**Kick-off: automatic digestion system for trace analysis**

Environmental and food laboratories dissolve samples in hot acid by hand, tube by tube. They want a bench machine that doses, heats, mixes, cools and makes up to volume unattended. The trade calls the class "graphite digestion systems", whatever the hot blocks are made of.

**Work**
- 60 tubes in two batches of 30, each batch with its own temperature and timing.
- Tubes are given: PTFE, 50 mL, 31 mm diameter, 126 mm long, 27 mm bore, with a 34 mm collar over the top 24 mm.
- Blocks to 230 °C, reached within an hour.
- At the end of heating the tubes must leave the heat unaided and cool.
- At least ten reagents; 10 mL into all 60 tubes within ten minutes.
- Mixing after dosing. Final volume 50 mL ±1 mL, measured without contact.
- Payload: 2 kg of liquid per batch; 0.3 kg for the dosing and measuring gear above the tubes.

**Place**
- Inside a fume hood, in nitric and hydrochloric acid fumes, with spills. Clean air is available through an 80 mm hose.
- Space for everything except reagent and waste bottles: 1,300 mm wide, 700 mm deep, 650 mm high.
- The hood's worktop takes 80 kg.
- 230 V, 2,000 W, on a 10 A IEC inlet.

**Safety and service**
- IEC 61010-1 and 61010-2-010.
- No travel that can trap a finger may press with more than 150 N.
- Drives must be greased from the front, with the machine in the hood.

**Business**
- 200 a year. This is a premium product: life in acid matters more than piece cost, but tooling must pay back at this volume.

Processes and suppliers are open.

## Design

## What the brief turns into numbers

A 27 mm bore has 5.73 cm² of area, so 50 mL stands 87 mm above the tube's floor and ±1 mL is ±1.7 mm of level. One batch in its racks, with its moving frames and 2 kg of liquid, comes to about 8 kg, or 78 N. Two 850 W heaters leave 300 W of the 2,000 W for everything else; the whole is 8.7 A at 230 V.

## Two stations side by side

Each station has 6 by 5 tubes at 47 mm pitch. With its lift frame and the tabs behind it, it takes 378 by 343 mm. One behind the other, two stations need 686 mm, and the 93 mm electrical bay brings that to 779 mm, over the hood's 700. Side by side they fit a cabinet 790 mm wide and 445 mm deep. A rinse well stands between them. Pump and reagent valves go into a separate box on the left, away from mains parts.

## Tubes rise, the head stays level

Either the blocks drop or the tubes rise. A dropping block would flex mains cables at every cycle, so I raise the racks by 88 mm. Tubes then go from 55 mm deep in their bores to 5 mm above the deck, in free air.

This also removes a vertical slide from the dosing head. Raised rims stand at 324 mm above the bench and the level sensor's tip at 330 mm, so the head passes over with 6 mm to spare. The sensor's face is 82 mm from a 50 mL level, beyond its 60 mm blind zone. A funnel-shaped PPSU guide narrows its beam to pass the rim.

## The hot blocks

Graphite would be lighter and would survive a scratched coating. I choose PTFE-coated 6061 aluminium: it doesn't chip at its screw seats, and any mill shop can cut it. A block is 280 by 232 by 75 mm and weighs about 7.6 kg. With heater and backing plate it stores about 7.7 kJ/K, so 210 K takes 7.7 × 210 / 0.85 = 1,900 s, or 32 minutes with empty bores and before losses.

Bores are 33 mm, because a 31 mm PTFE tube grows by about 1 mm when hot. The block's top is a pan, 274 by 226 mm inside. The deck's window above it is 270 by 223 mm, so spills fall into the pan and not onto the heater. Glass mat, 10 mm thick, surrounds the block in a stainless tray. Each heater has a 280 °C self-holding thermostat and a 320 °C fuse in series.

## A lift that lowers by weight

Each lift frame runs on four 12 mm rods in ball bushings. One 1 N m stepper turns two Tr12 x 2 screws by belts. At 27% efficiency, 350 N takes 350 × 2 / (2π × 0.27) = 413 N mm; the load is 78 N. The screws lock themselves, so no brake is needed.

A nut fixed to the frame would push down as hard as it lifts. Instead the frame only rests on its nuts. If a hand holds it, the nuts sink away and a switch stops the motor. Shoulder screws limit any later drop to 4 mm.

## Shaking, only when raised

A second frame slides on short rails and is moved 2 mm each way by an eccentric at 400 rpm. For 6 kg that is 6 × 0.002 × 41.9² = 21 N, and 21 N mm of inertia torque at most, against 0.2 N m rated. A lowered tube has only 1 mm of room round it, so shaking is locked out until the lift is up.

## Gantry and head

Two gantry motors could lose step against each other. One 1.2 N m stepper with two shaft ends drives both side belts through 8 mm half shafts. Run at half current, it gives 47 N at 100 mm/s, against about 15 N for friction, cables and a 4 kg gantry accelerating at 1 m/s². MGN12H guides carry it behind side housings, and only a 3 mm tongue on each foot passes out through a 4 mm slot. If the head's 44 N peak acts sideways at the beam, 257 mm up, each tongue sees at most 22 × 257 = 5,650 N mm. Across its two screw holes and the dowel's fork, 22.9 mm of its 36 mm width is left, 3 mm thick. That is 165 MPa, and 7075-T6 keeps a threefold margin to yield. The head's everyday 10 N makes 37 MPa; even trebled at the holes, that is below the alloy's fatigue strength of about 160 MPa.

The head slides in PTFE directly on a 30 mm beam, which also hides its belt. It needs under 10 N and has 33 N. Travel is 698 by 247 mm; the tubes span 619 by 188 mm. The nozzle's tip stands 9 mm from the sensor's axis, so drips fall inside the 13.5 mm bore radius.

## One pump for twelve lines

Ten pumps would mean ten wearing hoses. Two six-port valves and one three-roller pump give twelve lines. The rollers leave 2.7 mm for two 1.6 mm hose walls, a squeeze of about 15%. A turn delivers about 0.8 mL.

## Keeping acid out

Deck, well, carriage and valve-box lid are PTFE. The deck grows from two dowels on its middle line, with wide holes at its screws. Loose PTFE washers cover the openings round the lift posts, but for a crescent of about 0.5 mm when the deck is hottest. Washers of 26 mm, with the rack bars cut back for them, must close it. A fan feeds hood-free air into the cabinet and throttled slots keep it slightly above hood pressure; I estimate 5 Pa.

Two cables leave through deck glands. One reaches the sensor in a free loop, the other feeds the left upright. The well's 10 mm drain hose falls at 3° over the deck and never enters the cabinet. Heater cables are sheathed and clipped to the base, under the belts.

## Making 200 a year

No mould pays back here. Cabinet skin, case and trays are laser-cut and folded 304; skin, rear panel and case are then PTFE-coated. Frame plates are laser-cut aluminium with bores and threads added in jigs; a steel base alone would add 9 kg. Uprights, housings and PTFE parts are milled or turned. Only the beam gets a die, an extrusion's. Motors, valves, guides, screws, belts, heaters, probes, switches and the supply are bought.

## Assembly and service

Rods, pedestals and lift drives go on the base first, then frames, trays and blocks from above. Side plates, electrics, top plate and gantry drive follow, then rear panel and deck. The cabinet's skin goes on from the front; the gantry, built aside, and the racks follow, and the reagent box comes last. With four screws out and the side housings eased, the skin draws off forward and bares screws, bushings and shakers.

## Check against the brief

The changes this text still asks for, above all the lifts' interlock and the grease holes in the gantry's housings, aren't in the model yet and hold up its release.

- **60 tubes, two independent batches:** met, 2 × 30, each with its own heater and lift.
- **230 °C within an hour:** 32 minutes empty and before losses; to be tested.
- **Leaving the heat:** met, tubes end 5 mm above the deck. They still hang over the hot openings, so the cooling time is to be tested.
- **Ten reagents:** met, twelve.
- **10 mL into 60 tubes in ten minutes:** at 2 mL/s, 300 s plus about 30 s of moves; to be tested.
- **Mixing, and 50 mL ±1 mL:** to be tested, the sensor above all in fumes.
- **Payloads:** met by the drives: 78 N on a lift that has 350 N, under 10 N on a head that has 33 N.
- **Space:** width 1,130 mm and height 540 mm over the cable loop, met. Depth is 560 mm over the drain hose. The air hose has 214 mm behind its spigot to bend in; to be tested.
- **80 kg:** estimated at about 70 kg; to be confirmed by weighing, with 4 kg of liquid in the tubes and any bottles that share the worktop.
- **2,000 W, 10 A:** the 10 A are met, the 2,000 W not surely. The heaters take 2 × 850 = 1,700 W. The 24 V supply can give 200 W, and even at 80% efficiency draws 250 W, which makes 1,950 W, or 8.5 A. Heaters of 900 W would leave it only 200 W, too little at full load. Heaters 3% above their rating would use up the 50 W left, so their maker must keep them to at most 2% above it. The true draw is to be tested.
- **IEC 61010, life in fumes:** to be tested. Bare 304 pits in hydrochloric fumes, so cabinet skin, rear panel and reagent case are PTFE-coated, all but the seats under the screws and lug that earth skin and panel.
- **150 N on a finger:** met downward (78 N). The gantry's motor runs at half current, for 65 N at peak and 47 N at speed against the 15 N needed; at full current its peak of 130 N would leave a thin margin that a sudden stop could use up. What such a stop adds to the 65 N is to be tested. The head has 44 N at peak. The shakers can press harder, but stay 25 mm from the well, ISO 13854's gap for a finger. **Missed upward:** beyond its own weight, a rising rack can press with nearly 300 N, and over 500 N at peak, against the beam or head. The manual must have the hood's sash shut while lifts run, but a rule alone doesn't cure this. Lifts must also be locked against rising unless the gantry is fully back and the head between the stations, clear of the racks. The gantry's switch shows it fully back, but nothing senses the head there; the interlock has to be worked out, and dosing will pause.
- **Greasing from the front:** met for the lead screws, which a brush reaches through the 16 mm between tray and front rod. The rear bushings and shaker rails need a long nozzle; to be tested. **Missed** for the gantry's guides: their housings come off only once the gantry is lifted off its feet. Each housing needs a plugged hole at its front for a grease needle, whose path to the guide has to be worked out. A lead screw, when changed, drops out through the base, so the machine must be raised by almost the screw's 176 mm. The service kit needs a stand for that, 180 mm high, which bears the 80 kg allowed and leaves the hatches free; it isn't drawn yet. With its 540 mm it is then too tall for the hood, so this is done outside.
- **Cost:** not costed. Quotes must show whether the beam's die pays back at 200 a year.

Some weak spots stay open. A scratched block coating exposes aluminium to acid; whether recoating in service will do has to be asked of the buyer. The housings' slots have no seal but their narrowness, and need PTFE lips. Rack handles get hot over a heated block, so racks come off only after cooling in the raised position. Each handle is a straight steel bar on two spacers, in a PTFE tube as its grip, whose temperature is to be tested against IEC 61010-1. The tube's bore is 31.4 mm round and the bar 30 mm, so the tube bulges by up to 1.8 mm above and below. Fingers have 17 mm under it, as 14 mm would be too little. Its top is about 2 mm above the tubes' rims and 4 mm below the sensor's tip, so there is no room for more, and gloved hands are to be tried. No axis has an encoder, so lost steps show only at the next homing, and the pump's only in the level. Gantry and head must therefore home before each dosing round.

design.py (build123d, millimetres) builds the pieces and their assembly, and ends with product, the parts list, where each made piece names the folder of its shop programs. Its other words: bodies: what moves as one, the first standing still; joins: how the copies of a body hold; joints: a tree, each at 0 in the pose drawn; stops: copies that meet at the end of a range; loops: pins that close a linkage; couples: gears, screws, belts and cables; followers: pushed along until they touch; cables: drawn only; order: each copy with the way it comes from, and how far; show: about six seconds of the product at work; beside: lies by the product; yearly: how many are made in a year; spec: the ratings, loads, sizes and flows of such a product; drives: what moves each axis; tools: tool points with their payload. Part 1 of 5:

FILE: design.py
"""Automatic graphite digester: two lifted and shaken stations of 30 tubes, a dosing gantry and a reagent box."""

import math
from functools import cache

from build123d import *


UP, DOWN, RIGHT, LEFT, BACK, FRONT = (0, 0, 1), (0, 0, -1), (1, 0, 0), (-1, 0, 0), (0, 1, 0), (0, -1, 0)
SIDES = (-1, 1)
PITCH = {3: 0.5, 4: 0.7, 5: 0.8, 6: 1.0, 8: 1.25}
CLEAR = {3: 3.4, 4: 4.5, 5: 5.5}
COUNTERSINK = 2.24  # ISO 10642 head, in thread diameters
LEAD_IN = 0.5
SEAT_PRESS, PRESS, SOFT_PRESS = 0.01, 0.02, 0.1  # interference at ball bearings, in metal and in plastics
JOURNAL_PLAY, PILOT_PLAY, DOWEL_PLAY = 0.01, 0.05, 0.1  # g6 on the pump's 5 mm journal; at pilots and seats; at a dowel's free end


def corners(x, y):
    return [(i * x, j * y) for i in SIDES for j in SIDES]


def ring(radius, count, start=0):
    turns = [math.radians(start + 360 * k / count) for k in range(count)]
    return [(radius * math.cos(t), radius * math.sin(t)) for t in turns]


def level(points, z):
    return [(x, y, z) for x, y in points]


# ---- Standard faces
NEMA17, NEMA17_LONG, NEMA17_PILOT, NEMA17_SHAFT, NEMA17_REACH, NEMA17_THREAD = 42, 40, 22, 5, 24, 4.5
NEMA17_HOLES = corners(15.5, 15.5)
NEMA23, NEMA23_LONG, NEMA23_PILOT, NEMA23_SHAFT, NEMA23_REACH, NEMA23_FLANGE = 56.4, 56, 38.1, 8, 21, 5
NEMA23_HOLES = corners(23.57, 23.57)
SHAFT_FLAT = 0.5
RAIL_W, RAIL_H, RAIL_SEAT, SLIDER_L, SLIDER_W, SLIDER_H, SLIDER_THREAD = 12, 8, 3.5, 46, 27, 13, 3.5  # MGN12H
SLIDER_HOLES = corners(10, 10)
BUSH_D, BUSH_L, BUSH_FLANGE, BUSH_FLANGE_T = 21, 30, 32, 6  # LMK12UU
BUSH_HOLES = ring(16, 4, 45)
B608, B688, B695, B6801 = (8, 22, 7, 12.5), (8, 16, 5, 10.6), (5, 13, 4, 7.6), (12, 21, 5, 14.9)  # bore, outside, width, inner ring
BELT_W, BELT_T, BELT_PITCH, BELT_TOOTH, BELT_SQUEEZE = 6, 0.8, 2, 0.7, 0.1  # GT2; a jaw squeezes its back
SMALL_TEETH, LARGE_TEETH = 20, 30
SMALL_R, LARGE_R = 6.1, 9.3  # over the teeth
PULLEY_W, TWIN_PULLEY_W, PULLEY_HUB, SET_SCREW_AT = 9, 16, 7, 8  # a pulley's origin lies in the middle of its teeth
TWIN_SET_SCREW_AT = (TWIN_PULLEY_W + PULLEY_HUB) / 2
SWITCH_D, SWITCH_L, SHORT_SWITCH_L = 5, 26, 15  # M5 x 0.5
CLINCH_HOLE = {3: 4.2, 4: 5.4}
GLAND_D, LINE_D, PORT_D, PORT_DEEP = 12, 3.2, 6, 6  # M12 x 1.5; PFA line; M6 fluid port with a flat floor
DOWEL_D, SOLE_DOWEL_D, DOWEL_L = 4, 3, 10  # ISO 2338
CORD, SEAL_DEEP, SEAL_ROOM = 1.5, 1.15, 4  # O-rings are squeezed 23% in counterbores that are so much wider than their bores

# ---- Cabinet
WIDTH, HEIGHT, CORNER_R, SKIN = 790, 170, 10, 1.2
DEPTH = 445
FOOT_H, PLATE_T, DECK_T, SIDE_T = 12, 5, 11, 10
WALL_X = WIDTH / 2
INSIDE_X, INSIDE_Y = WALL_X - SKIN, DEPTH - SKIN
BASE_Z = FOOT_H + PLATE_T
RIM_Z = FOOT_H + HEIGHT
CEILING_Z = RIM_Z - PLATE_T
DECK_Z = RIM_Z + DECK_T
DECK_SIDE, DECK_FRONT = 2, 6  # overhangs
DECK_REAR, PANEL_FLANGE = 9, 7  # the deck drips clear of the rear panel and its flanges
DECK_DOWELS, DECK_SCREW_WAY = [(0, 164), (0, 330)], 9  # the warm deck grows from its middle, 2.5 at most at its screws
DECK_SEAL, DECK_WASHER_T = 10, 0.5  # an O-ring under the cover and a washer on it seal each of these screws
FEET = [(s * x, y) for s in SIDES for x, y in ((335, 85), (335, 345), (50, 85))]  # the middle pair keeps the base from sagging
SIDE_FRONT, SIDE_X = 100, INSIDE_X - SIDE_T / 2
SIDE_SCREWS = [(s * SIDE_X, y) for s in SIDES for y in (120, 270, 420)]
PANEL_SCREWS = [(s * SIDE_X, z) for s in SIDES for z in (40, 165)]
NOTCH_Y, NOTCH_Z, NOTCH_H, NOTCH_PLAY = 108, 122, 56, 0.5  # under the side housings the wrap is open to the back, so that it draws off forward
WRAP_SCREWS = [(y, 24) for y in (250, 400)]
STEM_D, STEM_PITCH, STEM_NECK, STEM_RELIEF, STEM_L = 20, 1, 18.6, 2, 8  # M20 x 1: the post collars screw into the deck
WELL_AT, WELL_D, WELL_H, WELL_BORE, WELL_DEEP = (0, 90), 52, 121, 42, 88
WELL_PILOT, WELL_PILOT_H, WELL_SCREWS, SUMP_D, SUMP_DEEP = 34, 3, [(s * 10, 0) for s in SIDES], 12, 100  # it stands in a blind seat of the deck
DRAIN_D, DRAIN_HOSE, DRAIN_Z, DRAIN_FALL, DRAIN_BEND = 6, 10, 24, math.radians(3), 100  # 8 x 10 PFA hose falls from the well's back, straight over the deck
DRAIN_WAY = (0, math.cos(DRAIN_FALL), -math.sin(DRAIN_FALL))
PIPE_D, PIPE_PITCH, PIPE_CORE, PIPE_L = 13.16, 1.337, 11.8, 10  # R 1/4, which seals in its taper
TAIL_D, TAIL_NECK, TAIL_L, NOSE_D, NOSE_L, CONNECTOR_OUT = 12, 10.6, 9, 8.4, 7, 7  # the connector's tail: M12 x 1 and a nose for the hose
GLANDS = [(-312, 405), (-287, 405)]

# ---- Stations: sizes from a station's middle, heights with the lift down
STATION_X, STATION_Y, STROKE = 192, 164, 88
TUBE_PITCH, COLUMNS, ROWS = 47, 6, 5
TUBE_D, TUBE_BORE, TUBE_L, COLLAR_D, COLLAR_H = 31, 27, 126, 34, 24
GRID = [((i - (COLUMNS - 1) / 2) * TUBE_PITCH, (j - (ROWS - 1) / 2) * TUBE_PITCH) for i in range(COLUMNS) for j in range(ROWS)]
RACK_GRID = [(i * TUBE_PITCH, (j - (ROWS - 1) / 2) * TUBE_PITCH) for i in (-1, 0, 1) for j in range(ROWS)]
RACK_X, POST_Y, POST_D = 1.5 * TUBE_PITCH, 144, 8
POSTS = [(r * RACK_X + x, y) for r in SIDES for x, y in corners(TUBE_PITCH, POST_Y)]
POST_COLLAR_D, POST_COLLAR_H, POST_WAY = 22, 3, 16.5
POST_WASHER = (8.4, 24, 2)  # bore, outside, thickness: it lies on the collar, shuts its bore, and goes sideways with the post
BAR_W, BAR_H, BAR_T, BAR_FACE, BAR_Z, SHELF_W, SHELF_T, SHELF_Z = 116, 17, 3.5, 16, 196, 108, 4.5, 204
KEY_W, KEY_L, KEY_H, KEY_GAP, KEY_LEAD, BAR_LEAD = 30, 6, 6, 5.5, 3, 2.5  # keys and fascias lead a rack into its seat
CODING_X = 28  # a pin in each rear bar lets a rack seat one way round only
RACK_W, RACK_L, RACK_T, RACK_HOLE, RACK_PLAY = 136, 256, 8, 31.6, 0.4
RACK_Z = SHELF_Z + RACK_T
HANDLE_W, HANDLE_T, HANDLE_L, HANDLE_Z, GRIP_L, GRIP_T = 12, 3, 106, 20, 84, 1  # drawn flat, the grips end level with the tubes' rims; their bulge of 1.8 still passes under the head
COVER_L, COVER_W, COVER_T, COVER_HOLE, COVER_R, COVER_PLAY = 300, 258, 2, 35, 6, 0.5
KERB_W, KERB_H = 3, 1.5  # a kerb round each cover keeps what is spilt on the deck out of its seam
WINDOW_L, WINDOW_W, WINDOW_R = 284, 236, 6  # in the top plate; with the deck off, a block lifts out through it
DRIP_L, DRIP_W = [(count - 1) * TUBE_PITCH + COVER_HOLE for count in (COLUMNS, ROWS)]  # the deck's window: its edge hangs inside the block's pan all round
DRIP_LIP, DRIP_GROOVE, DRIP_DEEP = 1.5, 3, 1.5  # a groove behind that edge lets no drop creep outward
COVER_SCREWS = corners(141, 122)

# Heated block
BLOCK_L, BLOCK_W, BLOCK_H, BLOCK_Z, BLOCK_BORE, BLOCK_DEEP, BLOCK_SEAT = 280, 232, 65, 100, 33, 55.5, 15  # a tube grows to 32.3 at 260 C
BLOCK_SCREW_WAY, BLOCK_SLOT, BLOCK_GROWTH, BLOCK_SCREW_HEAD = 6.6, 5.1, 1, 12  # four radial slots keep the block centred as it grows
PAN_H, PAN_RIM, PAN_BEVEL, PAN_R, PAN_BOSS = 10, 3, 2, 10.5, 16  # the block's top is a closed pan under the cover's holes and the deck's drip edge: no spill reaches the heater
HEATER_T, BACKING_T, FELT_T, TRAY_T, TRAY_Z, TRAY_H, PEDESTAL_D = 3, 4, 10, 1, 79, 96, 14
BLOCK_TOP = BLOCK_Z + BLOCK_H
WALL_FELT_H = CEILING_Z - TRAY_Z - TRAY_T - FELT_T  # the top plate shuts these soft mats in
WALL_FELT_Z = CEILING_Z - WALL_FELT_H / 2
BACKING_Z = BLOCK_Z - HEATER_T - BACKING_T
TRAY_L, TRAY_W = BLOCK_L + 2 * (FELT_T + TRAY_T), BLOCK_W + 2 * (FELT_T + TRAY_T)
PEDESTALS = corners(2 * TUBE_PITCH, 1.5 * TUBE_PITCH)
PROBE_AT, HEATER_PROBE_AT, CUT_OUT_Y = (0, TUBE_PITCH / 2), (-30, TUBE_PITCH / 2), 45
THERMOSTAT_AT, FUSE_AT, HEATER_LEAD_AT = [(x, CUT_OUT_Y) for x in (20, 44, 66)]
TRAY_WAYS, TRAY_SLOT_AT, TRAY_SLOT = [(PROBE_AT, 16), (HEATER_PROBE_AT, 14)], (43, CUT_OUT_Y), (70, 24)  # the block lifts out with its cut-outs wired

# Lift and shaker
GUIDE_X, GUIDE_Y, ROD_D, SLEEVE_D = 173, 112, 12, 16
RODS, LEAD_SCREWS = corners(GUIDE_X, GUIDE_Y), [(s * GUIDE_X, 0) for s in SIDES]
LEAD_D, LEAD, LEAD_NECK, NUT_D, NUT_L, NUT_FLANGE, NUT_FLANGE_T = 12, 2, 10, 18, 25, 32, 5  # Tr12 x 2
NUT_HOLES, NUT_FLOAT = [(0, s * 13) for s in SIDES], 0.5
KEEPER_D, KEEPER_L, KEEPER_HEAD, KEEPER_HEAD_H, KEEPER_HOLE = 4, 12, 7, 3, 4.8  # two shoulder screws keep each nut from turning, and within 4 of the frame that rests on it
SEAT_SWITCH_AT, SEAT_LEAD_AT, SEAT_GROMMET = (9.5 - GUIDE_X, 11), (-GUIDE_X, 60), (5, 8)  # this switch looks down on a nut's flange; its lead passes the frame further back
SEAT_FREE_ZONE = 8  # a countersink keeps the frame's own metal out of that switch's field
SCREW_POCKET, SCREW_POCKET_H = 14, 1
SEAT_DEEP = 2  # rods and pedestals stand in seats that are bored in one set-up
CAP_W, CAP_L, CAP_H, CAP_WAY = 28, 46, 9, 18
CAP_HOLES = [(0, s * 17) for s in SIDES]
HATCH_W, HATCH_L, HATCH_R, HATCH_PLAY = 33, 50, 6, 0.2  # through a hatch, a lead screw drops out with its nut, pulley and bearing, and frees its belt
HATCH_LIP, HATCH_EAR, HATCH_T, HATCH_HOLES = 2, 12, 3, [(0, s * 31) for s in SIDES]
LIFT_Z, LIFT_T, SHAKER_T, FRAME_L, FRAME_W, OPENING_L, OPENING_W = 60, 8, 6, 378, 322, 311, 262
LIFT_TOP = LIFT_Z + LIFT_T
SHAKER_Z = LIFT_TOP + SLIDER_H
POST_L = SHELF_Z - SHELF_T - SHAKER_Z - SHAKER_T
LOWER_SLEEVE_L = LIFT_TOP + BUSH_FLANGE_T - BUSH_L - BASE_Z
UPPER_SLEEVE_L = CEILING_Z - STROKE - LIFT_TOP - BUSH_FLANGE_T
TAB_X, TAB_W, TAB_END = 150, 48, 182
SHAKER_AT, THROW, ECCENTRIC_D, ECCENTRIC_Z, SHAKER_SWITCH_AT = (-TAB_X, 158), 2, 16, 70, (-100, 148)
SHAKER_SUNK, LEAD_END = 1, 5.5
SWITCH_GAP, HOME_WINDOW = 1, 12  # these switches sense metal within 1.5; all but their targets pass 4 or more away
SEAT_NOSE = LIFT_T - SWITCH_GAP
SHAKER_RAIL_L, SHAKER_RAIL_HOLES = 95, (-37.5, 37.5)
LIFT_BELT_Z, LIFT_MOTOR_Y, MOTOR_PLATE_Z, MOTOR_PLATE_T, MOTOR_PLATE_L, MOTOR_PLATE_W = 35, 236, 47, 5, 104, 62
LIFT_BELTS_Z = [LIFT_BELT_Z + s * PULLEY_HUB / 2 for s in SIDES]  # each screw has its own belt, which encloses nothing else; one pulley has its hub up, the other down
MOTOR_SPACERS = corners(44, 22)

# ---- Gantry: x is given for the right side
HOUSING_T, HOUSING_FRONT, HOUSING_REAR, HOUSING_Z, HOUSING_H, HOUSING_R, HOUSING_WALL, HOUSING_EDGE = 23, 103, 482, 89, 66, 8, 2.5, 2
HOUSING_X = WALL_X + HOUSING_T
HOUSING_SCREWS = [(y, z) for y in (126, 437) for z in (99, 145)]
GANTRY_Y, GANTRY_RANGE, PAD_T = 352, (-199, 48), 3
FOOT_Y = GANTRY_Y + 7  # the sliders' middle
TONGUE_Z, TONGUE_T, TONGUE_L, SLOT_H = 110, 3, 36, 4
RAIL_Z, RAIL_FRONT, RAIL_L = 106, 136, 295
RAIL_HOLES = [10 + 25 * k for k in (0, 2, 5, 7, 10, 11)]
PAD_X = WALL_X + 14
PAD_Y = (FOOT_Y + GANTRY_RANGE[0] - SLIDER_L / 2 - PAD_T, FOOT_Y + GANTRY_RANGE[1] + SLIDER_L / 2 + PAD_T)
BELT_X, SHAFT_Y, SHAFT_Z, IDLER_Y, IDLER_SPACER_L = 407, 408, 133, 116, 7.5
SHAFT_SEAT, SHAFT_WAY = 6, 13  # a half shaft's 688 bearing is shut in between a shoulder and the rail shim, by its outer ring
IDLER_SLOT, IDLER_WEB = 7.5, 3.5  # the idlers slide to tension the belts
FOOT_T, ARM_T, JAW_Y = 5, 5, FOOT_Y - 25
JAW_L, JAW_W, JAW_T, JAW_EDGE, JAW_OFFSET, JAW_SCREWS = 18, 12.5, 4.5, 3, 5.5, (-5, 5)
JAW_TEETH, JAW_GROOVE = [(k - 3.5) * BELT_PITCH for k in range(8)], 1.2
GANTRY_SWITCH_AT = (424, 117)
GANTRY_MOTOR_L, HANGER_T, HANGER_W, COUPLING_D, COUPLING_L = 76, 8, 62, 20, 24
COUPLING_X = GANTRY_MOTOR_L / 2 + NEMA23_REACH
HANGER_SCREWS = [(GANTRY_MOTOR_L / 2 + HANGER_T / 2, SHAFT_Y + s * 20) for s in SIDES]
HALF_SHAFT_L, HALF_SHAFT_FLAT = BELT_X + PULLEY_W / 2 - COUPLING_X - 0.5, 18
UPRIGHT_IN, UPRIGHT_OUT, UPRIGHT_D, UPRIGHT_TOP, UPRIGHT_R, UPRIGHT_EDGE, SEAM_Z = 371, 435, 60, 402, 30, 1.5, 352
KNEE_X, KNEE_Z, SHIN_X, SHIN_Z, SOLE_Z = 402, DECK_Z + 3, HOUSING_X + 1.5, HOUSING_Z + HOUSING_H + 2, TONGUE_Z + TONGUE_T / 2
UPRIGHT_FRONT, UPRIGHT_WALL, LID_T, POCKET_R = GANTRY_Y - UPRIGHT_D / 2, 8, 2, 7.5
UPRIGHT_BACK, POCKET_Y = UPRIGHT_FRONT + UPRIGHT_D - LID_T, UPRIGHT_FRONT + UPRIGHT_WALL
SOLE_SCREWS, SOLE_DOWEL, FORK_X = [(425.5, y) for y in (352, 374)], (425.5, 363), 423
BACK_SCREWS, UPRIGHT_GLAND = [(405, 394.5), (375.5, 328), (406, 178), (425.5, 140)], (416, 261)
BEAM, BEAM_Z, BEAM_WALL, BEAM_WAY, BEAM_LIP = 30, 367, 2.5, 18, 2
BEAM_PORTS = corners(12, 12)
FLANGE_W, FLANGE_H, FLANGE_T = 52, 58, 4
FLANGE_SCREWS, HEAD_SWITCH_AT, HEAD_NOSE = corners(19, 25.5), (-13, -3.5), FLANGE_T - 0.5
HEAD_PULLEY_X, BRACKET_Z, BRACKET_T, BRACKET_H, BRACKET_BACK = 405, 350, 5, 33, 3
BRACKET_SCREWS = [(s * 14, 27) for s in SIDES]
DISPLAY_X, DISPLAY_Z, DISPLAY_ROWS = -403, 254, (-36, -14.5, 14.5, 36)
PANE_W, PANE_H, PANE_T, DIGITS_W, DIGITS_H = 56, 98, 2, 52, 42
BOARD_T, DISPLAY_BOSS = 1.6, 3
DISPLAY_BOARD, DISPLAY_HOLES = (-26, 26, -48, 54), [(x, z) for x in (-14, 14) for z in (0, 50)]

# ---- Head: sizes from the beam's centre
CARRIAGE_W, CARRIAGE_FRONT, CARRIAGE_WALL, CARRIAGE_PLAY, CARRIAGE_BEVEL = 44, -70, 7, 0.2, 12
SNOUT_W, SNOUT_Y, SNOUT_R = 26, -32, 5.5
CARRIAGE_TOP, CARRIAGE_BOTTOM = BEAM / 2 + CARRIAGE_PLAY, -BEAM / 2 - CARRIAGE_WALL
CARRIAGE_REAR = CARRIAGE_TOP + CARRIAGE_WALL
CARRIAGE_SCREWS = [(s * 15, y) for s in SIDES for y in (-26, CARRIAGE_REAR - CARRIAGE_WALL / 2)]
HEAD_PLATE_T, HEAD_PLATE_FRONT, SENSOR_Y, FEED_Y = 6, -107, -90, -49
SENSOR_D, SENSOR_L, SENSOR_NUT_H, PLUG_L, GUIDE_D, GUIDE_L, GUIDE_CONE, TIP_D, TIP_L = 18, 51, 8, 27, 22, 17, 4, 8, 27  # M18 x 1
NOZZLE_AT, NOZZLE_WAY = (0, CARRIAGE_FRONT + CARRIAGE_BEVEL / 2, CARRIAGE_BOTTOM + CARRIAGE_BEVEL / 2), (0, -1, -1)
NOZZLE_L, NOZZLE_D, NOZZLE_NECK, NOZZLE_THREAD = 24, 8, 6.6, 18  # M8 x 1
NOZZLE_STEP = 7.5  # where its bore narrows to 2
HEAD_TRAVEL = UPRIGHT_IN - CARRIAGE_W / 2
ANCHOR_H, ANCHOR_T, ANCHOR_PLAY, ANCHOR_BOSS, ANCHOR_BOSSES = 17, 4.5, 0.5, 7, [(s * 7, -4) for s in SIDES]  # the belt is clamped metal to metal
HEAD_JAW_L, HEAD_JAW_W, HEAD_JAW_T, HEAD_JAW_TEETH, HEAD_JAW_SCREWS = 42, 19, 4, 20, corners(12, 6)
WIDE_WASHER = (3.2, 9, 0.8)  # DIN 9021 M3

# ---- Electrical bay
SHIELD_Y, SHIELD_T, SHIELD_L, SHIELD_FLANGE, BELT_GATE = 352, 2, 766, 20, 126
SHIELD_BACK = SHIELD_Y + SHIELD_T
SHIELD_SCREWS = [(x, SHIELD_Y + 12) for x in (-290, 30, 290)]
LIFT_NOSE, SHAKER_NOSE = SHIELD_BACK - STATION_Y - TAB_END - SWITCH_GAP, SHAKER_Z - LIFT_Z - SWITCH_GAP
LIFT_SWITCHES = [(s * (STATION_X + TAB_X), LIFT_Z + LIFT_T / 2 + rise) for s in SIDES for rise in (0, STROKE)]
SIGNAL_WAY, SHAKER_WAY, MAINS_WAY, STOP_WAY = (112, 42), (-64, 118), (305, 38), (360, 38)
SHIELD_GROMMET, LINE_GROMMET = (15, 19), (4, 7)  # bore and panel hole
SHIELD_WAYS = [MAINS_WAY, STOP_WAY] + [way for s in SIDES for way in ((s * SIGNAL_WAY[0], SIGNAL_WAY[1]), (s * STATION_X + SHAKER_WAY[0], SHAKER_WAY[1]))]
CONTROLLER_L, CONTROLLER_W, CONTROLLER_Z, STANDOFF_L = 230, 110, 112, 10
CONTROLLER_HOLES = corners(110, 50) + [(0, -50), (48, 50)]  # all clear of the gantry's motor
CONTROLLER_PLUGS = {  # x and y on the board, which faces the back
    "left upper switch": (103, 36), "level sensor": (103, 21), "left shaker": (103, 5), "gantry switch": (103, -10), "left lower switch": (103, -23), "fan": (103, -35),
    "right upper switch": (-103, 37), "power": (-103, 19), "right shaker": (-103, 0), "right lower switch": (-103, -14), "left heater": (-103, -25), "right heater": (-103, -36),
    "left lift": (88, -47), "left block probe": (72, -47), "left heater probe": (61, -47), "left shaker switch": (46, -47), "reagent box": (26, -47),
    "right lift": (-88, -47), "right block probe": (-72, -47), "right heater probe": (-61, -47), "right shaker switch": (-46, -47),
    "gantry": (72, 47), "gantry motor": (-80, 47)}
PUMP_PLUGS = {"link": (20, 31), "pump": (-45, -14), "left selector": (-45, 14), "right selector": (45, 14), "left index": (-22, 31), "right index": (45, 0), "lamps": (25, -31)}
DISPLAY_PLUG, PLUG_H = (0, 0), 10
POWER_POLES, POWER_PITCH = ("0 V", "24 V", "to relay", "from relay"), 5.08  # the controller's power terminal, from below
SUPPLY_AT, SUPPLY_SIZE, SUPPLY_HOLES = (0, 412), (194, 55, 26), [(s * 92, 0) for s in SIDES]
SSRS, SSR_SIZE, SSR_HOLES = [(282, 408), (337, 408)], (45, 58, 23), [(0, s * 23.8) for s in SIDES]
RELAYS, RELAY_HOLES, TERMINALS_AT, TERMINAL_HOLES = [(262, 155), (185, 155)], [(s * 30, 0) for s in SIDES], (305, 105), [(s * 27, 0) for s in SIDES]
EARTH_AT, PANEL_EARTH_AT = (372, 385), (313, 140)
INLET_AT, INLET_SIZE, INLET_HOLES = (350, 92), (28, 48), [(s * 20, 0) for s in SIDES]
STOP_AT, STOP_D, STOP_NUT_D = (128, 46), 22, 28  # y and z on the right wall, at the operator's hand; M22 x 1.5
LINK_AT, USB_AT, LINK_D = (-120, 70), (-55, 88), 16
FAN_AT, FAN, FAN_T, FAN_HOLES, FAN_HOLE = (-315, 72), 80, 25, corners(35.75, 35.75), 4.4
SPIGOT_FLANGE, SPIGOT_T, SPIGOT_D, SPIGOT_BORE, SPIGOT_L = 84, 2, 79, 76, 35  # for an 80 mm hose that brings the fan clean air from outside the fume hood

# Cables are clipped to the base, under the belts and away from all that the lifts carry
SHEATH_D, CLIP_T, CLIP_EAR = 6.5, 0.8, 7
HEATER_X, HEATER_Y, STOP_X = [MAINS_WAY[0] + s * 4 for s in SIDES], (262, 252), 343
CLIPS = ([(HEATER_X[0], 288, 180), (HEATER_X[1], 300, 0), (262, HEATER_Y[1], -90)] + [(x, HEATER_Y[0], 90) for x in (240, 150, 70, -70, -150)]  # x, y and the way that the ear points
         + [(s * SIGNAL_WAY[0], 302, 0) for s in SIDES] + [(STOP_X, y, 180) for y in (195, 290)])
HOSE_CLIPS, HOSE_CLIP_D = [(WELL_AT[0], 445, 0)], 12  # on the deck; the drain hose slides in it

# ---- Reagent box: sizes from the middle of its floor plan
BOX_AT, BOX_TURN = (-579, 184), -4
BOX_L, BOX_W, BOX_H, BOX_LID_T, BOX_LID_OVER, BOX_SPIGOT = 216, 154, 120, 7, 1, 3
BOX_RIM = FOOT_H + BOX_H
BOX_TOP = BOX_RIM + BOX_LID_T
BOX_FEET = corners(74, 58)
ARCH_H, ARCH_BAR, ARCH_LEG, ARCH_D, ARCH_R, ARCH_EDGE, ARCH_LINES, ARCH_PITCH = 57, 14, 13, 16, 10, 2, 12, 13
EAR_W, EAR_T, EAR_DROP, EAR_REACH = 36, 3, 22, 18
ARCH_L = BOX_L + 2 * EAR_T - 2
ARCH_PORTS = [(k - (ARCH_LINES - 1) / 2) * ARCH_PITCH for k in range(ARCH_LINES)]
ARCH_WAY_Y, ARCH_WAY_SLOPE = 2, math.radians(55)
ARCH_WAY = (0, math.cos(ARCH_WAY_SLOPE), math.sin(ARCH_WAY_SLOPE))
ARCH_SCREWS = [(s * (ARCH_L / 2 - ARCH_LEG + 4), 0) for s in SIDES]
EAR_SCREWS = [(s * 13, BOX_TOP - EAR_DROP + 5) for s in SIDES]
LID_SCREWS = corners(103, 13)
VALVES, VALVE_HEAD, VALVE_L, VALVE_PORTS, VALVE_HOLES = [(s * 54, 14) for s in SIDES], 34, 62, ring(12, 6), [(s * 17, s * 17) for s in SIDES]
JUNCTION_AT, JUNCTION_SIZE, JUNCTION_HOLES = (0, -32), (28, 24, 13), [(s * 7, 6) for s in SIDES]
LAMPS, LAMP_D, BOX_LINK_AT, BOX_LINE_AT = [(80, 100), (80, 84)], 6, (88, 30), (-60, 40)
PUMP_BOARD_AT, PUMP_BOARD_L, PUMP_BOARD_W, PUMP_BOARD_HOLES = (20, 78), 104, 76, corners(47, 33)  # x and z: upright on the rear wall, where nothing wet is over it
BOX_DRAIN = 8  # a hole in the floor under each selector

# Pump: z runs out of the case's front wall
PUMP_AT, PUMP_PLATE, PUMP_PLATE_T, PUMP_PLATE_HOLES = (-56, 60), 88, 6, corners(38, 38)
ADAPTER, ADAPTER_T, ADAPTER_BORE, ADAPTER_SPIGOT = 62, 13, 42, 2
PUMP_LEFT, PUMP_RIGHT, PUMP_H, PUMP_T, PUMP_BEVEL, PUMP_WALL = -28, 31, 58, 28, 15, 5
PUMP_SCREWS = [(26.5, s * 8) for s in SIDES]
PUMP_TAB_X, PUMP_TAB_H, PUMP_TAB_T = (7, 15), 2, 5
BED_D, BED_DEEP, HOSE_D, HOSE_BORE, HOSE_Z, HOSE_SLOT = 46, 18.5, 6.4, 3.2, 32, 6.2
ROLLER_D, ROLLER_L, ROLLER_NOSE, ROLLER_PIN = 12, 15, 4, 4
HOSE_R = (BED_D - HOSE_D) / 2
ROLLERS = ring(14.3, 3, 180)  # 2.7 from the bed: the hose's two walls are squeezed 15%
ROTOR_Z, ROTOR_HUB, ROTOR_DISC, ROTOR_DISC_Z, ROTOR_DISC_T = 8, 18, 38, 21.5, 4.5
PUMP_Z = PUMP_PLATE_T + ADAPTER_T
CLAMP_T, CLAMP_H = 3, HOSE_Z - PUMP_Z - HOSE_SLOT / 2
OUTLET_AT = (PUMP_RIGHT + 6, -HOSE_R)


# ---- Features that many pieces share; each works in the open BuildPart
STANDING, HANGING = (Align.CENTER, Align.CENTER, Align.MIN), (Align.CENTER, Align.CENTER, Align.MAX)
CUT = Mode.SUBTRACT


def facing(point, way, across=None):
    """A place at point whose z runs along way."""
    return Plane(point, x_dir=across or (BACK if abs(Vector(way).X) > 0.9 else RIGHT), z_dir=way).location


def slab(xs, ys, zs, mode=Mode.ADD):
    with Locations(tuple(sum(span) / 2 for span in (xs, ys, zs))):
        Box(*(abs(b - a) for a, b in (xs, ys, zs)), mode=mode)


def bosses(points, way, d, height):
    with Locations(*[facing(p, way) for p in points]):
        Cylinder(d / 2, height, align=STANDING)


def holes(points, way, d, depth, lead_in=0):
    """Holes from points on a face that looks along way."""
    with Locations(*[facing(p, way) for p in points]):
        Cylinder(d / 2, depth, align=HANGING, mode=CUT)
        if lead_in:
            Cone(d / 2, d / 2 + lead_in, lead_in, align=HANGING, mode=CUT)


def blind_threads(points, way, size, depth):
    holes(points, way, size, depth)
    holes(points, way, size - PITCH[size], depth + 2 * PITCH[size])


def countersunk(points, way, size, depth):
    holes(points, way, CLEAR[size], depth, (COUNTERSINK * size - CLEAR[size]) / 2)


def counterbored(points, way, size, depth, sunk):
    holes(points, way, CLEAR[size], depth)
    holes(points, way, 1.5 * size + 2, sunk)


def seal_seats(points, way, bore):
    """Counterbores for O-rings of that bore."""
    holes(points, way, bore + SEAL_ROOM, SEAL_DEEP)


def turned(*profile):
    """Revolves (radius, z) corners about z."""
    with BuildSketch(Plane.XZ) as section:
        Polygon(*profile, align=None)
    revolve(section.sketch, Axis.Z)


def sleeve(outside, bore, length, edge=0.3):
    r, b = outside / 2, bore / 2
    turned((b + edge, 0), (r - edge, 0), (r, edge), (r, length - edge), (r - edge, length), (b + edge, length), (b, length - edge), (b, edge))


def hexagon(across_flats, z, height, mode=Mode.ADD):
    with BuildSketch(Plane.XY.offset(z)) as section:
        RegularPolygon(across_flats / 2, 6, major_radius=False)
    extrude(section.sketch, height, mode=mode)


def rounded_pad(length, width, radius, z, height, at=((0, 0),), mode=Mode.ADD):
    with BuildSketch(Plane.XY.offset(z)) as outline, Locations(*at):
        RectangleRounded(length, width, radius)
    extrude(outline.sketch, height, mode=mode)


def slots(points, length, width, z, height, angle=0):
    with BuildSketch(Plane.XY.offset(z)) as outline, Locations(*points):
        SlotOverall(length, width, rotation=angle)
    extrude(outline.sketch, height, mode=CUT)


def strip(plane, path, thickness, radius, width):
    """Bent sheet whose middle runs through path; radius is the inside one."""
    with BuildLine(plane, mode=Mode.PRIVATE) as middle:
        FilletPolyline(*path, radius=radius + thickness / 2)
    start, heading = plane.from_local_coords(path[0]), plane.from_local_coords(path[1]) - plane.from_local_coords(path[0])
    with BuildSketch(Plane(start, x_dir=plane.z_dir, z_dir=heading)) as section:
        Rectangle(width, thickness, align=(Align.MIN, Align.CENTER))
    sweep(section.sketch, middle.wire())


def open_box(length, width, height, thickness):
    """A tray with four walls folded up at an inside radius of one thickness; the long walls cover the ends of the short ones."""
    t, x, y = thickness, (length - thickness) / 2, (width - thickness) / 2
    flat_x, flat_y = length / 2 - 2 * t, width / 2 - 2 * t
    strip(Plane.YZ.offset(-flat_x), [(-y, height), (-y, t / 2), (y, t / 2), (y, height)], t, t, 2 * flat_x)
    strip(Plane.XZ.offset(-flat_y), [(-x, height), (-x, t / 2), (x, t / 2), (x, height)], t, t, 2 * flat_y)
    for s in SIDES:
        slab((-length / 2, length / 2), (s * (width / 2 - t), s * width / 2), (3 * t, height))
        slab((s * (length / 2 - t), s * length / 2), (-width / 2 + t + 0.2, width / 2 - t - 0.2), (3 * t, height))


def in_stations(points):
    """Points given from a station's middle, in both stations."""
    return [(s * STATION_X + x, STATION_Y + y) for s in SIDES for x, y in points]


def around(centres, pattern):
    return [(x + u, y + v) for x, y in centres for u, v in pattern]


def clip_screws(clips, d):
    return [around([(x, y)], ring(d / 2 + CLIP_EAR, 1, turn))[0] for x, y, turn in clips]


# ================================================================ Cabinet
def frame_plate(z):
    """The outline that base and top plate share: it fills the wrap."""
    with BuildSketch(Plane.XY.offset(z)) as outline:
        with Locations((0, INSIDE_Y)):
            Rectangle(2 * INSIDE_X - 0.4, INSIDE_Y - SKIN - 0.2, align=(Align.CENTER, Align.MAX))
        fillet(outline.vertices().group_by(Axis.Y)[0], CORNER_R - SKIN)
    extrude(outline.sketch, PLATE_T)


@cache
def make_base():
    with BuildPart() as base:
        frame_plate(FOOT_H)
        slots(in_stations([(x, -115) for x in range(-120, 121, 80)]), 62, 6, FOOT_H, PLATE_T, 90)  # warm air leaves at the front, throttled to keep the cabinet's pressure up; under mains parts the base is closed
        rounded_pad(HATCH_W, HATCH_L, HATCH_R, FOOT_H, PLATE_T, in_stations(LEAD_SCREWS), CUT)
        holes(level(in_stations(RODS + PEDESTALS), BASE_Z), UP, CLEAR[5], PLATE_T)
        for points, d in ((RODS, ROD_D), (PEDESTALS, PEDESTAL_D)):
            holes(level(in_stations(points), BASE_Z), UP, d + PILOT_PLAY, SEAT_DEEP, 0.3)
        holes(level(in_stations(around(LEAD_SCREWS, HATCH_HOLES)), BASE_Z), UP, 4, PLATE_T)
        holes(level(SIDE_SCREWS + SHIELD_SCREWS, BASE_Z), UP, CLEAR[4], PLATE_T)
        holes(level(FEET + in_stations(around([(0, LIFT_MOTOR_Y)], MOTOR_SPACERS)) + around(SSRS, SSR_HOLES) + [EARTH_AT], BASE_Z), UP, 4, PLATE_T)
        holes(level(around([SUPPLY_AT], SUPPLY_HOLES), BASE_Z), UP, 3, PLATE_T)
        holes(level(clip_screws(CLIPS, SHEATH_D), BASE_Z), UP, 4, PLATE_T)
    return base.part


@cache
def make_hatch():
    """Shuts the base under a lead screw, and carries that screw's fixed bearing; its origin lies on the base's underside."""
    with BuildPart() as hatch:
        rounded_pad(HATCH_W + 2 * HATCH_LIP, HATCH_L + 2 * HATCH_EAR, HATCH_R, -HATCH_T, HATCH_T)
        rounded_pad(HATCH_W - HATCH_PLAY, HATCH_L - HATCH_PLAY, HATCH_R, 0, PLATE_T)
        holes([(0, 0, PLATE_T)], UP, CAP_WAY, PLATE_T + HATCH_T)
        counterbored(level(CAP_HOLES, -HATCH_T), DOWN, 4, PLATE_T + HATCH_T, HATCH_T)
        holes(level(HATCH_HOLES, -HATCH_T), DOWN, CLEAR[4], HATCH_T)
    return hatch.part


@cache
def make_top_plate():
    with BuildPart() as plate:
        frame_plate(CEILING_Z)
        rounded_pad(WINDOW_L, WINDOW_W, WINDOW_R, CEILING_Z, PLATE_T, in_stations([(0, 0)]), CUT)
        rounded_pad(380, 52, 10, CEILING_Z, PLATE_T, [(-170, 402)], CUT)  # lets the controller's WiFi out through the deck; over the mains the plate is closed
        holes(level(in_stations(POSTS), RIM_Z), UP, POST_WAY + 0.5, PLATE_T)
        holes(level(DECK_DOWELS, RIM_Z), UP, DOWEL_D - PRESS, PLATE_T)
        holes(level(in_stations(LEAD_SCREWS), RIM_Z), UP, B688[1] - SEAT_PRESS, PLATE_T, LEAD_IN)
        holes(level(in_stations(COVER_SCREWS), RIM_Z), UP, 4, PLATE_T)
        countersunk(level(in_stations(RODS), RIM_Z), UP, 5, PLATE_T)
        countersunk(level(SHIELD_SCREWS + HANGER_SCREWS, RIM_Z), UP, 4, PLATE_T)
        countersunk(level(SIDE_SCREWS, RIM_Z), UP, 3, PLATE_T)
    return plate.part


RAIL_SCREWS = [(RAIL_FRONT + along, RAIL_Z) for along in RAIL_HOLES]


def mirrored(right):
    with BuildPart() as left:
        add(mirror(right, Plane.YZ, mode=Mode.PRIVATE))
    return left.part


@cache
def side_plate():
    half = SIDE_T / 2
    through = lambda points: [(half, y, z) for y, z in points]
    with BuildPart() as plate:
        slab((-half, half), (SIDE_FRONT, INSIDE_Y), (BASE_Z, CEILING_Z))
        with BuildSketch(Plane.YZ):
            with Locations((219, 57), (358, 57)):  # with the wrap off, these windows give on the outer lead screw, rods and bushings
                RectangleRounded(128, 52, 10)
            with Locations((265, 142)):
                RectangleRounded(240, 40, 10)
            with Locations((IDLER_Y, SHAFT_Z)):
                SlotOverall(IDLER_SLOT, CLEAR[4])
        extrude(amount=half, both=True, mode=CUT)
        with BuildSketch(Plane.YZ.offset(-half)), Locations((IDLER_Y, SHAFT_Z)):  # keeps the idler's nut from turning
            RectangleRounded(IDLER_SLOT + 5.5, 7.2, 1.6)
        extrude(amount=SIDE_T - IDLER_WEB, mode=CUT)
        holes(through(RAIL_SCREWS + HOUSING_SCREWS), RIGHT, 3, SIDE_T)
        holes(through(WRAP_SCREWS), RIGHT, 4, SIDE_T)
        holes(through([GANTRY_SWITCH_AT]), RIGHT, SWITCH_D, SIDE_T)
        holes(through([(SHAFT_Y, SHAFT_Z)]), RIGHT, SHAFT_WAY, SIDE_T)
        holes(through([(SHAFT_Y, SHAFT_Z)]), RIGHT, B688[1] - SEAT_PRESS, SHAFT_SEAT, LEAD_IN)
        for z, way, size in ((BASE_Z, DOWN, 4), (CEILING_Z, UP, 3)):
            blind_threads([(0, y, z) for x, y in SIDE_SCREWS if x > 0], way, size, 9)
        blind_threads([(0, INSIDE_Y, z) for x, z in PANEL_SCREWS if x > 0], BACK, 3, 8)
    return plate.part


@cache
def make_right_side_plate():
    with BuildPart() as plate:
        add(side_plate())
        with BuildSketch(Plane.YZ):  # the stop button slides out with the wrap
            SlotCenterPoint((SIDE_FRONT, STOP_AT[1]), STOP_AT, STOP_NUT_D + 2)
        extrude(amount=SIDE_T / 2, both=True, mode=CUT)
    return plate.part


@cache
def make_left_side_plate():
    return mirrored(side_plate())


@cache
def make_wrap():
    """With its four screws out and the side housings' screws eased, it draws off forward, and lays lifts and shakers open."""
    x, y = WALL_X - SKIN / 2, SKIN / 2
    with BuildPart() as wrap:
        strip(Plane.XY.offset(FOOT_H), [(-x, DEPTH), (-x, y), (x, y), (x, DEPTH)], SKIN, CORNER_R - SKIN, HEIGHT)
        with BuildSketch(Plane.YZ), Locations((NOTCH_Y, NOTCH_Z)):
            RectangleRounded(DEPTH, NOTCH_H, 3, align=(Align.MIN, Align.CENTER))
        extrude(amount=WALL_X, both=True, mode=CUT)
        holes([(WALL_X, y, z) for y, z in WRAP_SCREWS], RIGHT, CLEAR[4], WIDTH)
        holes([(WALL_X, *STOP_AT)], RIGHT, STOP_D + 0.6, SKIN)
    return wrap.part


@cache
def make_rail_shim():
    """Fills the wrap's notch under a side housing, and stays there with the rail; its x and y are the cabinet's y and z."""
    front = NOTCH_Y + NOTCH_PLAY
    with BuildPart() as shim:
        rounded_pad(DEPTH - front, NOTCH_H - 2 * NOTCH_PLAY, 3, 0, SKIN, [((front + DEPTH) / 2, NOTCH_Z)])
        for points, d in ((RAIL_SCREWS + HOUSING_SCREWS, CLEAR[3]), ([GANTRY_SWITCH_AT], 6), ([(SHAFT_Y, SHAFT_Z)], SHAFT_WAY)):
            holes(level(points, SKIN), UP, d, SKIN)
        slots([(IDLER_Y, SHAFT_Z)], IDLER_SLOT + 0.5, CLEAR[4] + 0.5, 0, SKIN)
    return shim.part


@cache
def make_rear_panel():
    through = lambda points: [(x, DEPTH, z) for x, z in points]
    half, web, edge, low, high = INSIDE_X - 0.2, DEPTH - SKIN / 2, DEPTH + PANEL_FLANGE, FOOT_H + SKIN / 2, RIM_Z - SKIN / 2
    with BuildPart() as panel:
        strip(Plane.YZ.offset(-half), [(edge, low), (web, low), (web, high), (edge, high)], SKIN, SKIN, 2 * half)
        with BuildSketch(Plane.XZ.offset(-DEPTH)):
            with Locations(INLET_AT):
                Rectangle(INLET_SIZE[0] + 0.6, INLET_SIZE[1] + 0.6)
            for k in range(-4, 5):  # the fan blows 9 L/s of clean air in here, which keeps the cabinet 5 Pa above the hood
                with Locations((FAN_AT[0] + 8 * k, FAN_AT[1])):
                    SlotOverall(2 * math.sqrt(36**2 - (8 * k) ** 2), 6, rotation=90)
            with Locations((120, 85)), GridLocations(10, 0, 10, 1):  # outlet for a fifth of its air; the rest passes the blocks
                SlotOverall(20, 4, rotation=90)
        extrude(amount=SKIN, mode=CUT)
        holes(through(PANEL_SCREWS + around([INLET_AT], INLET_HOLES)), BACK, CLEAR[3], SKIN)
        holes(through(around([FAN_AT], FAN_HOLES)), BACK, CLEAR[4], SKIN)
        holes(through([PANEL_EARTH_AT]), BACK, 4, SKIN)
        holes(through([LINK_AT, USB_AT]), BACK, LINK_D + 0.4, SKIN)
    return panel.part


CONTROLLER_POSTS = [(-x, CONTROLLER_Z + y) for x, y in CONTROLLER_HOLES]
SHIELD_UNIT_SCREWS = around(RELAYS, RELAY_HOLES) + around([TERMINALS_AT], TERMINAL_HOLES)


@cache
def make_heat_shield():
    t, end = SHIELD_T, SHIELD_Y + SHIELD_FLANGE
    through = lambda points: [(x, SHIELD_BACK, z) for x, z in points]
    with BuildPart() as shield:
        strip(Plane.YZ.offset(-SHIELD_L / 2), [(end, BASE_Z + t / 2), (SHIELD_Y + t / 2, BASE_Z + t / 2), (SHIELD_Y + t / 2, CEILING_Z - t / 2), (end, CEILING_Z - t / 2)], t, t, SHIELD_L)
        for s in SIDES:  # gates for the lift belts
            slab((s * STATION_X - BELT_GATE / 2, s * STATION_X + BELT_GATE / 2), (SHIELD_Y, end), (BASE_Z, LIFT_BELT_Z + 10), CUT)
        with BuildSketch(Plane.XZ.offset(-SHIELD_BACK)), Locations(*[(s * STATION_X, 100) for s in SIDES]), GridLocations(12, 0, 8, 1):  # the fan's air goes on to the blocks' room
            SlotOverall(50, 6, rotation=90)
        extrude(amount=t, mode=CUT)
        holes(through(SHIELD_WAYS), BACK, SHIELD_GROMMET[1], t)
        holes(through(CONTROLLER_POSTS + SHIELD_UNIT_SCREWS), BACK, CLINCH_HOLE[3], t)
        holes(through(LIFT_SWITCHES), BACK, SWITCH_D, t)
        holes(level(SHIELD_SCREWS, CEILING_Z), UP, CLINCH_HOLE[4], CEILING_Z - BASE_Z)
    return shield.part


DECK_DOWEL_H, LEDGE_Z = DOWEL_L - PLATE_T + 1, DECK_Z - COVER_T


@cache
def make_deck():
    middles, screws = in_stations([(0, 0)]), level(in_stations(COVER_SCREWS), LEDGE_Z)
    seat_l, seat_w = COVER_L + 2 * COVER_PLAY, COVER_W + 2 * COVER_PLAY
    with BuildPart() as deck:
        rounded_pad(WIDTH + 2 * DECK_SIDE, DECK_FRONT + DEPTH + DECK_REAR, 2, RIM_Z, DECK_T, [(0, (DEPTH + DECK_REAR - DECK_FRONT) / 2)])
        rounded_pad(seat_l + 2 * KERB_W, seat_w + 2 * KERB_W, COVER_R + KERB_W, DECK_Z, KERB_H, middles)
        rounded_pad(seat_l, seat_w, COVER_R, LEDGE_Z, COVER_T + KERB_H, middles, CUT)
        rounded_pad(DRIP_L, DRIP_W, COVER_HOLE / 2, RIM_Z, DECK_T, middles, CUT)
        with BuildSketch(Plane.XY.offset(RIM_Z)), Locations(*middles):
            for out, mode in ((DRIP_LIP + DRIP_GROOVE, Mode.ADD), (DRIP_LIP, CUT)):
                RectangleRounded(DRIP_L + 2 * out, DRIP_W + 2 * out, COVER_HOLE / 2 + out, mode=mode)
        extrude(amount=DRIP_DEEP, mode=CUT)
        holes(screws, UP, DECK_SCREW_WAY, DECK_T)
        holes(screws, UP, DECK_SEAL + 2 * CORD, SEAL_DEEP)  # these rings spread inward
        holes(level(in_stations(POSTS), DECK_Z), UP, STEM_D, DECK_T)
        holes(level(GLANDS, DECK_Z), UP, GLAND_D, DECK_T)
        holes(level([WELL_AT], DECK_Z), UP, WELL_PILOT, WELL_PILOT_H)
        seal_seats(level([WELL_AT], DECK_Z), UP, WELL_PILOT)
        countersunk(level(around([WELL_AT], WELL_SCREWS), RIM_Z), DOWN, 4, DECK_T)
        blind_threads(level(clip_screws(HOSE_CLIPS, HOSE_CLIP_D), DECK_Z), UP, 4, 6.5)
        holes(level(in_stations(LEAD_SCREWS), RIM_Z), DOWN, SCREW_POCKET, SCREW_POCKET_H)  # clear the bearings' inner rings
        holes(level(DECK_DOWELS[:1], RIM_Z), DOWN, DOWEL_D + DOWEL_PLAY, DECK_DOWEL_H, 0.3)
        slots(DECK_DOWELS[1:], 2 * DOWEL_D, DOWEL_D + DOWEL_PLAY, RIM_Z, DECK_DOWEL_H, 90)
    return deck.part

@cache
def make_block_cover():
    with BuildPart() as cover:
        rounded_pad(COVER_L, COVER_W, COVER_R, 0, COVER_T)
        holes(level(GRID, COVER_T), UP, COVER_HOLE, COVER_T)
        holes(level(COVER_SCREWS, COVER_T), UP, CLEAR[4], COVER_T)
    return cover.part


def stem(d=STEM_D, neck_d=STEM_NECK, length=STEM_L):
    """Corners of a threaded stem under the origin, from its chamfered end to its relief."""
    r, neck = d / 2, neck_d / 2
    return (neck, -length), (r, r - neck - length), (r, -STEM_RELIEF), (neck, -STEM_RELIEF), (neck, 0)


@cache
def make_post_collar():
    bore, r = POST_WAY / 2, POST_COLLAR_D / 2  # the bore leaves the post its throw and 2.25 more, for a deck up to 70 K warmer than when built
    with BuildPart() as collar:
        turned((bore, -STEM_L), *stem(), (r, 0), (r, POST_COLLAR_H - 0.5), (r - 0.5, POST_COLLAR_H), (bore, POST_COLLAR_H))
    return collar.part


def on_drain(along):
    """A point of the drain's line, so far from the well's axis."""
    return (0, along * DRAIN_WAY[1], DRAIN_Z + along * DRAIN_WAY[2])


@cache
def make_well():
    r, pilot = WELL_D / 2, (WELL_PILOT - DOWEL_PLAY) / 2
    with BuildPart() as well:
        turned((0, -WELL_PILOT_H), (pilot - LEAD_IN, -WELL_PILOT_H), (pilot, LEAD_IN - WELL_PILOT_H), (pilot, 0), (r, 0), (r, WELL_H - 1), (r - 1, WELL_H), (0, WELL_H))
        holes([(0, 0, WELL_H)], UP, WELL_BORE, WELL_DEEP)
        holes([(0, 0, WELL_H)], UP, SUMP_D, SUMP_DEEP)
        for d, depth in ((PIPE_D, PIPE_L + 2), (PIPE_CORE, PIPE_L + 4), (DRAIN_D, r - 2)):
            holes([on_drain(r + 1)], DRAIN_WAY, d, depth + 1)
        blind_threads(level(WELL_SCREWS, -WELL_PILOT_H), DOWN, 4, 13.5)
    return well.part


# ================================================================ Heated block
@cache
def make_block():
    with BuildPart() as block:
        rounded_pad(BLOCK_L, BLOCK_W, 3, 0, BLOCK_H + PAN_H)
        rounded_pad(BLOCK_L - 2 * PAN_RIM, BLOCK_W - 2 * PAN_RIM, PAN_R, BLOCK_H, PAN_H, mode=CUT)
        chamfer(block.faces().sort_by(Axis.Z)[-1].inner_wires()[0].edges(), PAN_BEVEL)
        bosses(level(PEDESTALS, BLOCK_H), UP, PAN_BOSS, PAN_H)
        holes(level(GRID, BLOCK_H), UP, BLOCK_BORE, BLOCK_DEEP, 1)
        holes(level(PEDESTALS, BLOCK_H + PAN_H), UP, BLOCK_SCREW_HEAD, BLOCK_H + PAN_H - BLOCK_SEAT)
        for x, y in PEDESTALS:
            slots([(x, y)], BLOCK_SLOT + 2 * BLOCK_GROWTH, BLOCK_SLOT, 0, BLOCK_SEAT, math.degrees(math.atan2(y, x)))
        holes(level([PROBE_AT], 0), DOWN, 6, 12)
        holes(level([PROBE_AT], 0), DOWN, 5, 34)
    return block.part


@cache
def make_backing_plate():
    with BuildPart() as plate:
        rounded_pad(BLOCK_L - 4, BLOCK_W - 4, 5, 0, BACKING_T)
        holes(level(PEDESTALS, BACKING_T), UP, BLOCK_SCREW_WAY, BACKING_T)
        holes(level([PROBE_AT, HEATER_LEAD_AT], BACKING_T), UP, 14, BACKING_T)
        holes(level([THERMOSTAT_AT, FUSE_AT, HEATER_PROBE_AT], BACKING_T), UP, 4, BACKING_T)
    return plate.part


@cache
def make_tray():
    with BuildPart() as tray:
        open_box(TRAY_L, TRAY_W, TRAY_H, TRAY_T)
        holes(level(PEDESTALS, TRAY_T), UP, CLEAR[5], TRAY_T)
        for at, d in TRAY_WAYS:
            holes(level([at], TRAY_T), UP, d, TRAY_T)
        slots([TRAY_SLOT_AT], *TRAY_SLOT, 0, TRAY_T)
    return tray.part


@cache
def make_floor_felt():
    with BuildPart() as felt:
        rounded_pad(TRAY_L - 4 * TRAY_T, TRAY_W - 4 * TRAY_T, 2, 0, FELT_T)
        for at, d in TRAY_WAYS + [(at, PEDESTAL_D + 0.5) for at in PEDESTALS]:
            holes(level([at], FELT_T), UP, d, FELT_T)
        slots([TRAY_SLOT_AT], *TRAY_SLOT, 0, FELT_T)
    return felt.part


@cache
def make_top_felt():
    """Lies in the block's pan, and is changed through the deck's window."""
    with BuildPart() as felt:
        rounded_pad((COLUMNS - 1) * TUBE_PITCH + 20, (ROWS - 1) * TUBE_PITCH + 20, 2, 0, FELT_T)
        holes(level(GRID, FELT_T), UP, BLOCK_BORE + 2, FELT_T)
        holes(level(PEDESTALS, FELT_T), UP, PAN_BOSS + 0.5, FELT_T)
    return felt.part


def wall_felt(length):
    with BuildPart() as felt:
        rounded_pad(length, WALL_FELT_H, 1, 0, FELT_T)
    return felt.part


@cache
def make_long_felt():
    return wall_felt(BLOCK_L + 2 * FELT_T)


@cache
def make_short_felt():
    return wall_felt(BLOCK_W)


def pillar(d, length, size, deep):
    """Round bar, tapped at both ends."""
    with BuildPart() as bar:
        Cylinder(d / 2, length, align=STANDING)
        chamfer(bar.edges().filter_by(GeomType.CIRCLE), 0.3)
        blind_threads([(0, 0, 0)], DOWN, size, deep)
        blind_threads([(0, 0, length)], UP, size, deep)
    return bar.part


@cache
def make_pedestal():
    return pillar(PEDESTAL_D, TRAY_Z - BASE_Z + SEAT_DEEP, 5, 11)


# ================================================================ Lift and shaker
def ring_frame(inset, thickness, tabs, tab_w, tab_end):
    """A frame round the block's tray, with tabs at the back."""
    with BuildSketch() as outline:
        RectangleRounded(FRAME_L - 2 * inset, FRAME_W - 2 * inset, 8)
        with Locations(*[(x, tab_end - 20) for x in tabs]):
            RectangleRounded(tab_w, 40, 5)
        RectangleRounded(OPENING_L, OPENING_W, 4, mode=CUT)
    extrude(outline.sketch, thickness)


SHAKER_RAILS = [(0, s * (FRAME_W - 2 + OPENING_W) / 4) for s in SIDES]
SHAKER_RAIL_SCREWS = around(SHAKER_RAILS, [(x, 0) for x in SHAKER_RAIL_HOLES])


@cache
def make_lift_frame():
    """Carried up by its nuts, it comes down by its weight alone: under 100 N on a finger. If it is held, the seat switch stops the nuts within 1, and it can't fall further than the keepers' 4."""
    t = LIFT_T
    with BuildPart() as frame:
        ring_frame(0, t, (-TAB_X, TAB_X), TAB_W, TAB_END)
        holes(level(RODS, t), UP, BUSH_D + 0.4, t)  # the bushings are aligned on their rods, then screwed down
        holes(level(LEAD_SCREWS, t), UP, NUT_D + 2 * NUT_FLOAT, t)
        holes(level(around(LEAD_SCREWS, NUT_HOLES), t), UP, KEEPER_HOLE, t)
        holes(level(around(RODS, BUSH_HOLES), t), UP, 4, t)
        holes(level(SHAKER_RAIL_SCREWS, t), UP, 3, t)
        holes(level([SHAKER_AT], t), UP, NEMA17_PILOT + 0.3, t)  # NEMA 17
        holes(level(around([SHAKER_AT], NEMA17_HOLES), t), UP, CLEAR[3], t)
        holes(level([SHAKER_SWITCH_AT], t), UP, SWITCH_D, t)
        holes(level([SEAT_SWITCH_AT], 0), DOWN, SWITCH_D, t, (SEAT_FREE_ZONE - SWITCH_D) / 2)
        holes(level([SEAT_LEAD_AT], t), UP, SEAT_GROMMET[1], t)
    return frame.part


YOKE_W, YOKE_L = B6801[1] + 0.06, B6801[1] + 2 * THROW + 2


@cache
def make_shaker_frame():
    t = SHAKER_T
    with BuildPart() as frame:
        ring_frame(1, t, (-TAB_X,), 36, TAB_END - 4)
        slots(RODS, SLEEVE_D + 2 * THROW + 2, SLEEVE_D + 2, 0, t)
        rounded_pad(NUT_D + 2 * THROW + 2, 36, 10, 0, t, LEAD_SCREWS, CUT)  # it swings clear of the nut, and a key reaches the keepers
        rounded_pad(YOKE_W, YOKE_L, 6, 0, t, [SHAKER_AT], CUT)  # the eccentric's bearing runs between its long sides
        countersunk(level(POSTS, 0), DOWN, 4, t)
        counterbored(level(around(SHAKER_RAILS, SLIDER_HOLES), t), UP, 3, t, SHAKER_SUNK)
        rounded_pad(HOME_WINDOW, HOME_WINDOW, 1, 0, t, around([SHAKER_SWITCH_AT], [(HOME_WINDOW / 2, 0)]), CUT)  # its edge crosses the home switch at mid-stroke
    return frame.part


ECCENTRIC_HUB = SHAKER_Z + 0.5 - ECCENTRIC_Z
ECCENTRIC_SET = 5


@cache
def make_eccentric():
    r, pin, top = ECCENTRIC_D / 2, (B6801[0] + SEAT_PRESS) / 2, ECCENTRIC_HUB + B6801[2]
    with BuildPart() as eccentric:
        turned((0, 0), (r - 0.3, 0), (r, 0.3), (r, ECCENTRIC_HUB - 1.5), (pin + 1, ECCENTRIC_HUB - 1.5), (pin + 1, ECCENTRIC_HUB), (pin, ECCENTRIC_HUB), (pin, top - 0.3), (pin - 0.3, top), (0, top))
        holes([(0, -THROW, 0)], DOWN, NEMA17_SHAFT, top, 0.3)
        holes([(0, r, ECCENTRIC_SET)], BACK, 3, r + THROW)
    return eccentric.part


@cache
def make_bearing_cap():
    with BuildPart() as cap:
        rounded_pad(CAP_W, CAP_L, 8, 0, CAP_H)
        holes([(0, 0, 0)], DOWN, B608[1], B608[2], LEAD_IN)
        holes([(0, 0, 0)], DOWN, CAP_WAY, CAP_H)
        holes(level(CAP_HOLES, 0), DOWN, 4, CAP_H)
    return cap.part


@cache
def make_motor_plate():
    with BuildPart() as plate:
        rounded_pad(MOTOR_PLATE_L, MOTOR_PLATE_W, 4, 0, MOTOR_PLATE_T)
        holes([(0, 0, MOTOR_PLATE_T)], UP, NEMA23_PILOT + 0.3, MOTOR_PLATE_T)  # NEMA 23
        holes(level(NEMA23_HOLES, MOTOR_PLATE_T), UP, 4, MOTOR_PLATE_T)
        slots(MOTOR_SPACERS, 9, CLEAR[4], 0, MOTOR_PLATE_T, 90)  # tension the belt
    return plate.part


@cache
def make_motor_spacer():
    with BuildPart() as spacer:
        sleeve(10, CLEAR[4], MOTOR_PLATE_Z - BASE_Z)
    return spacer.part


@cache
def make_lower_sleeve():
    with BuildPart() as stop:
        sleeve(SLEEVE_D, ROD_D - SOFT_PRESS, LOWER_SLEEVE_L)
    return stop.part
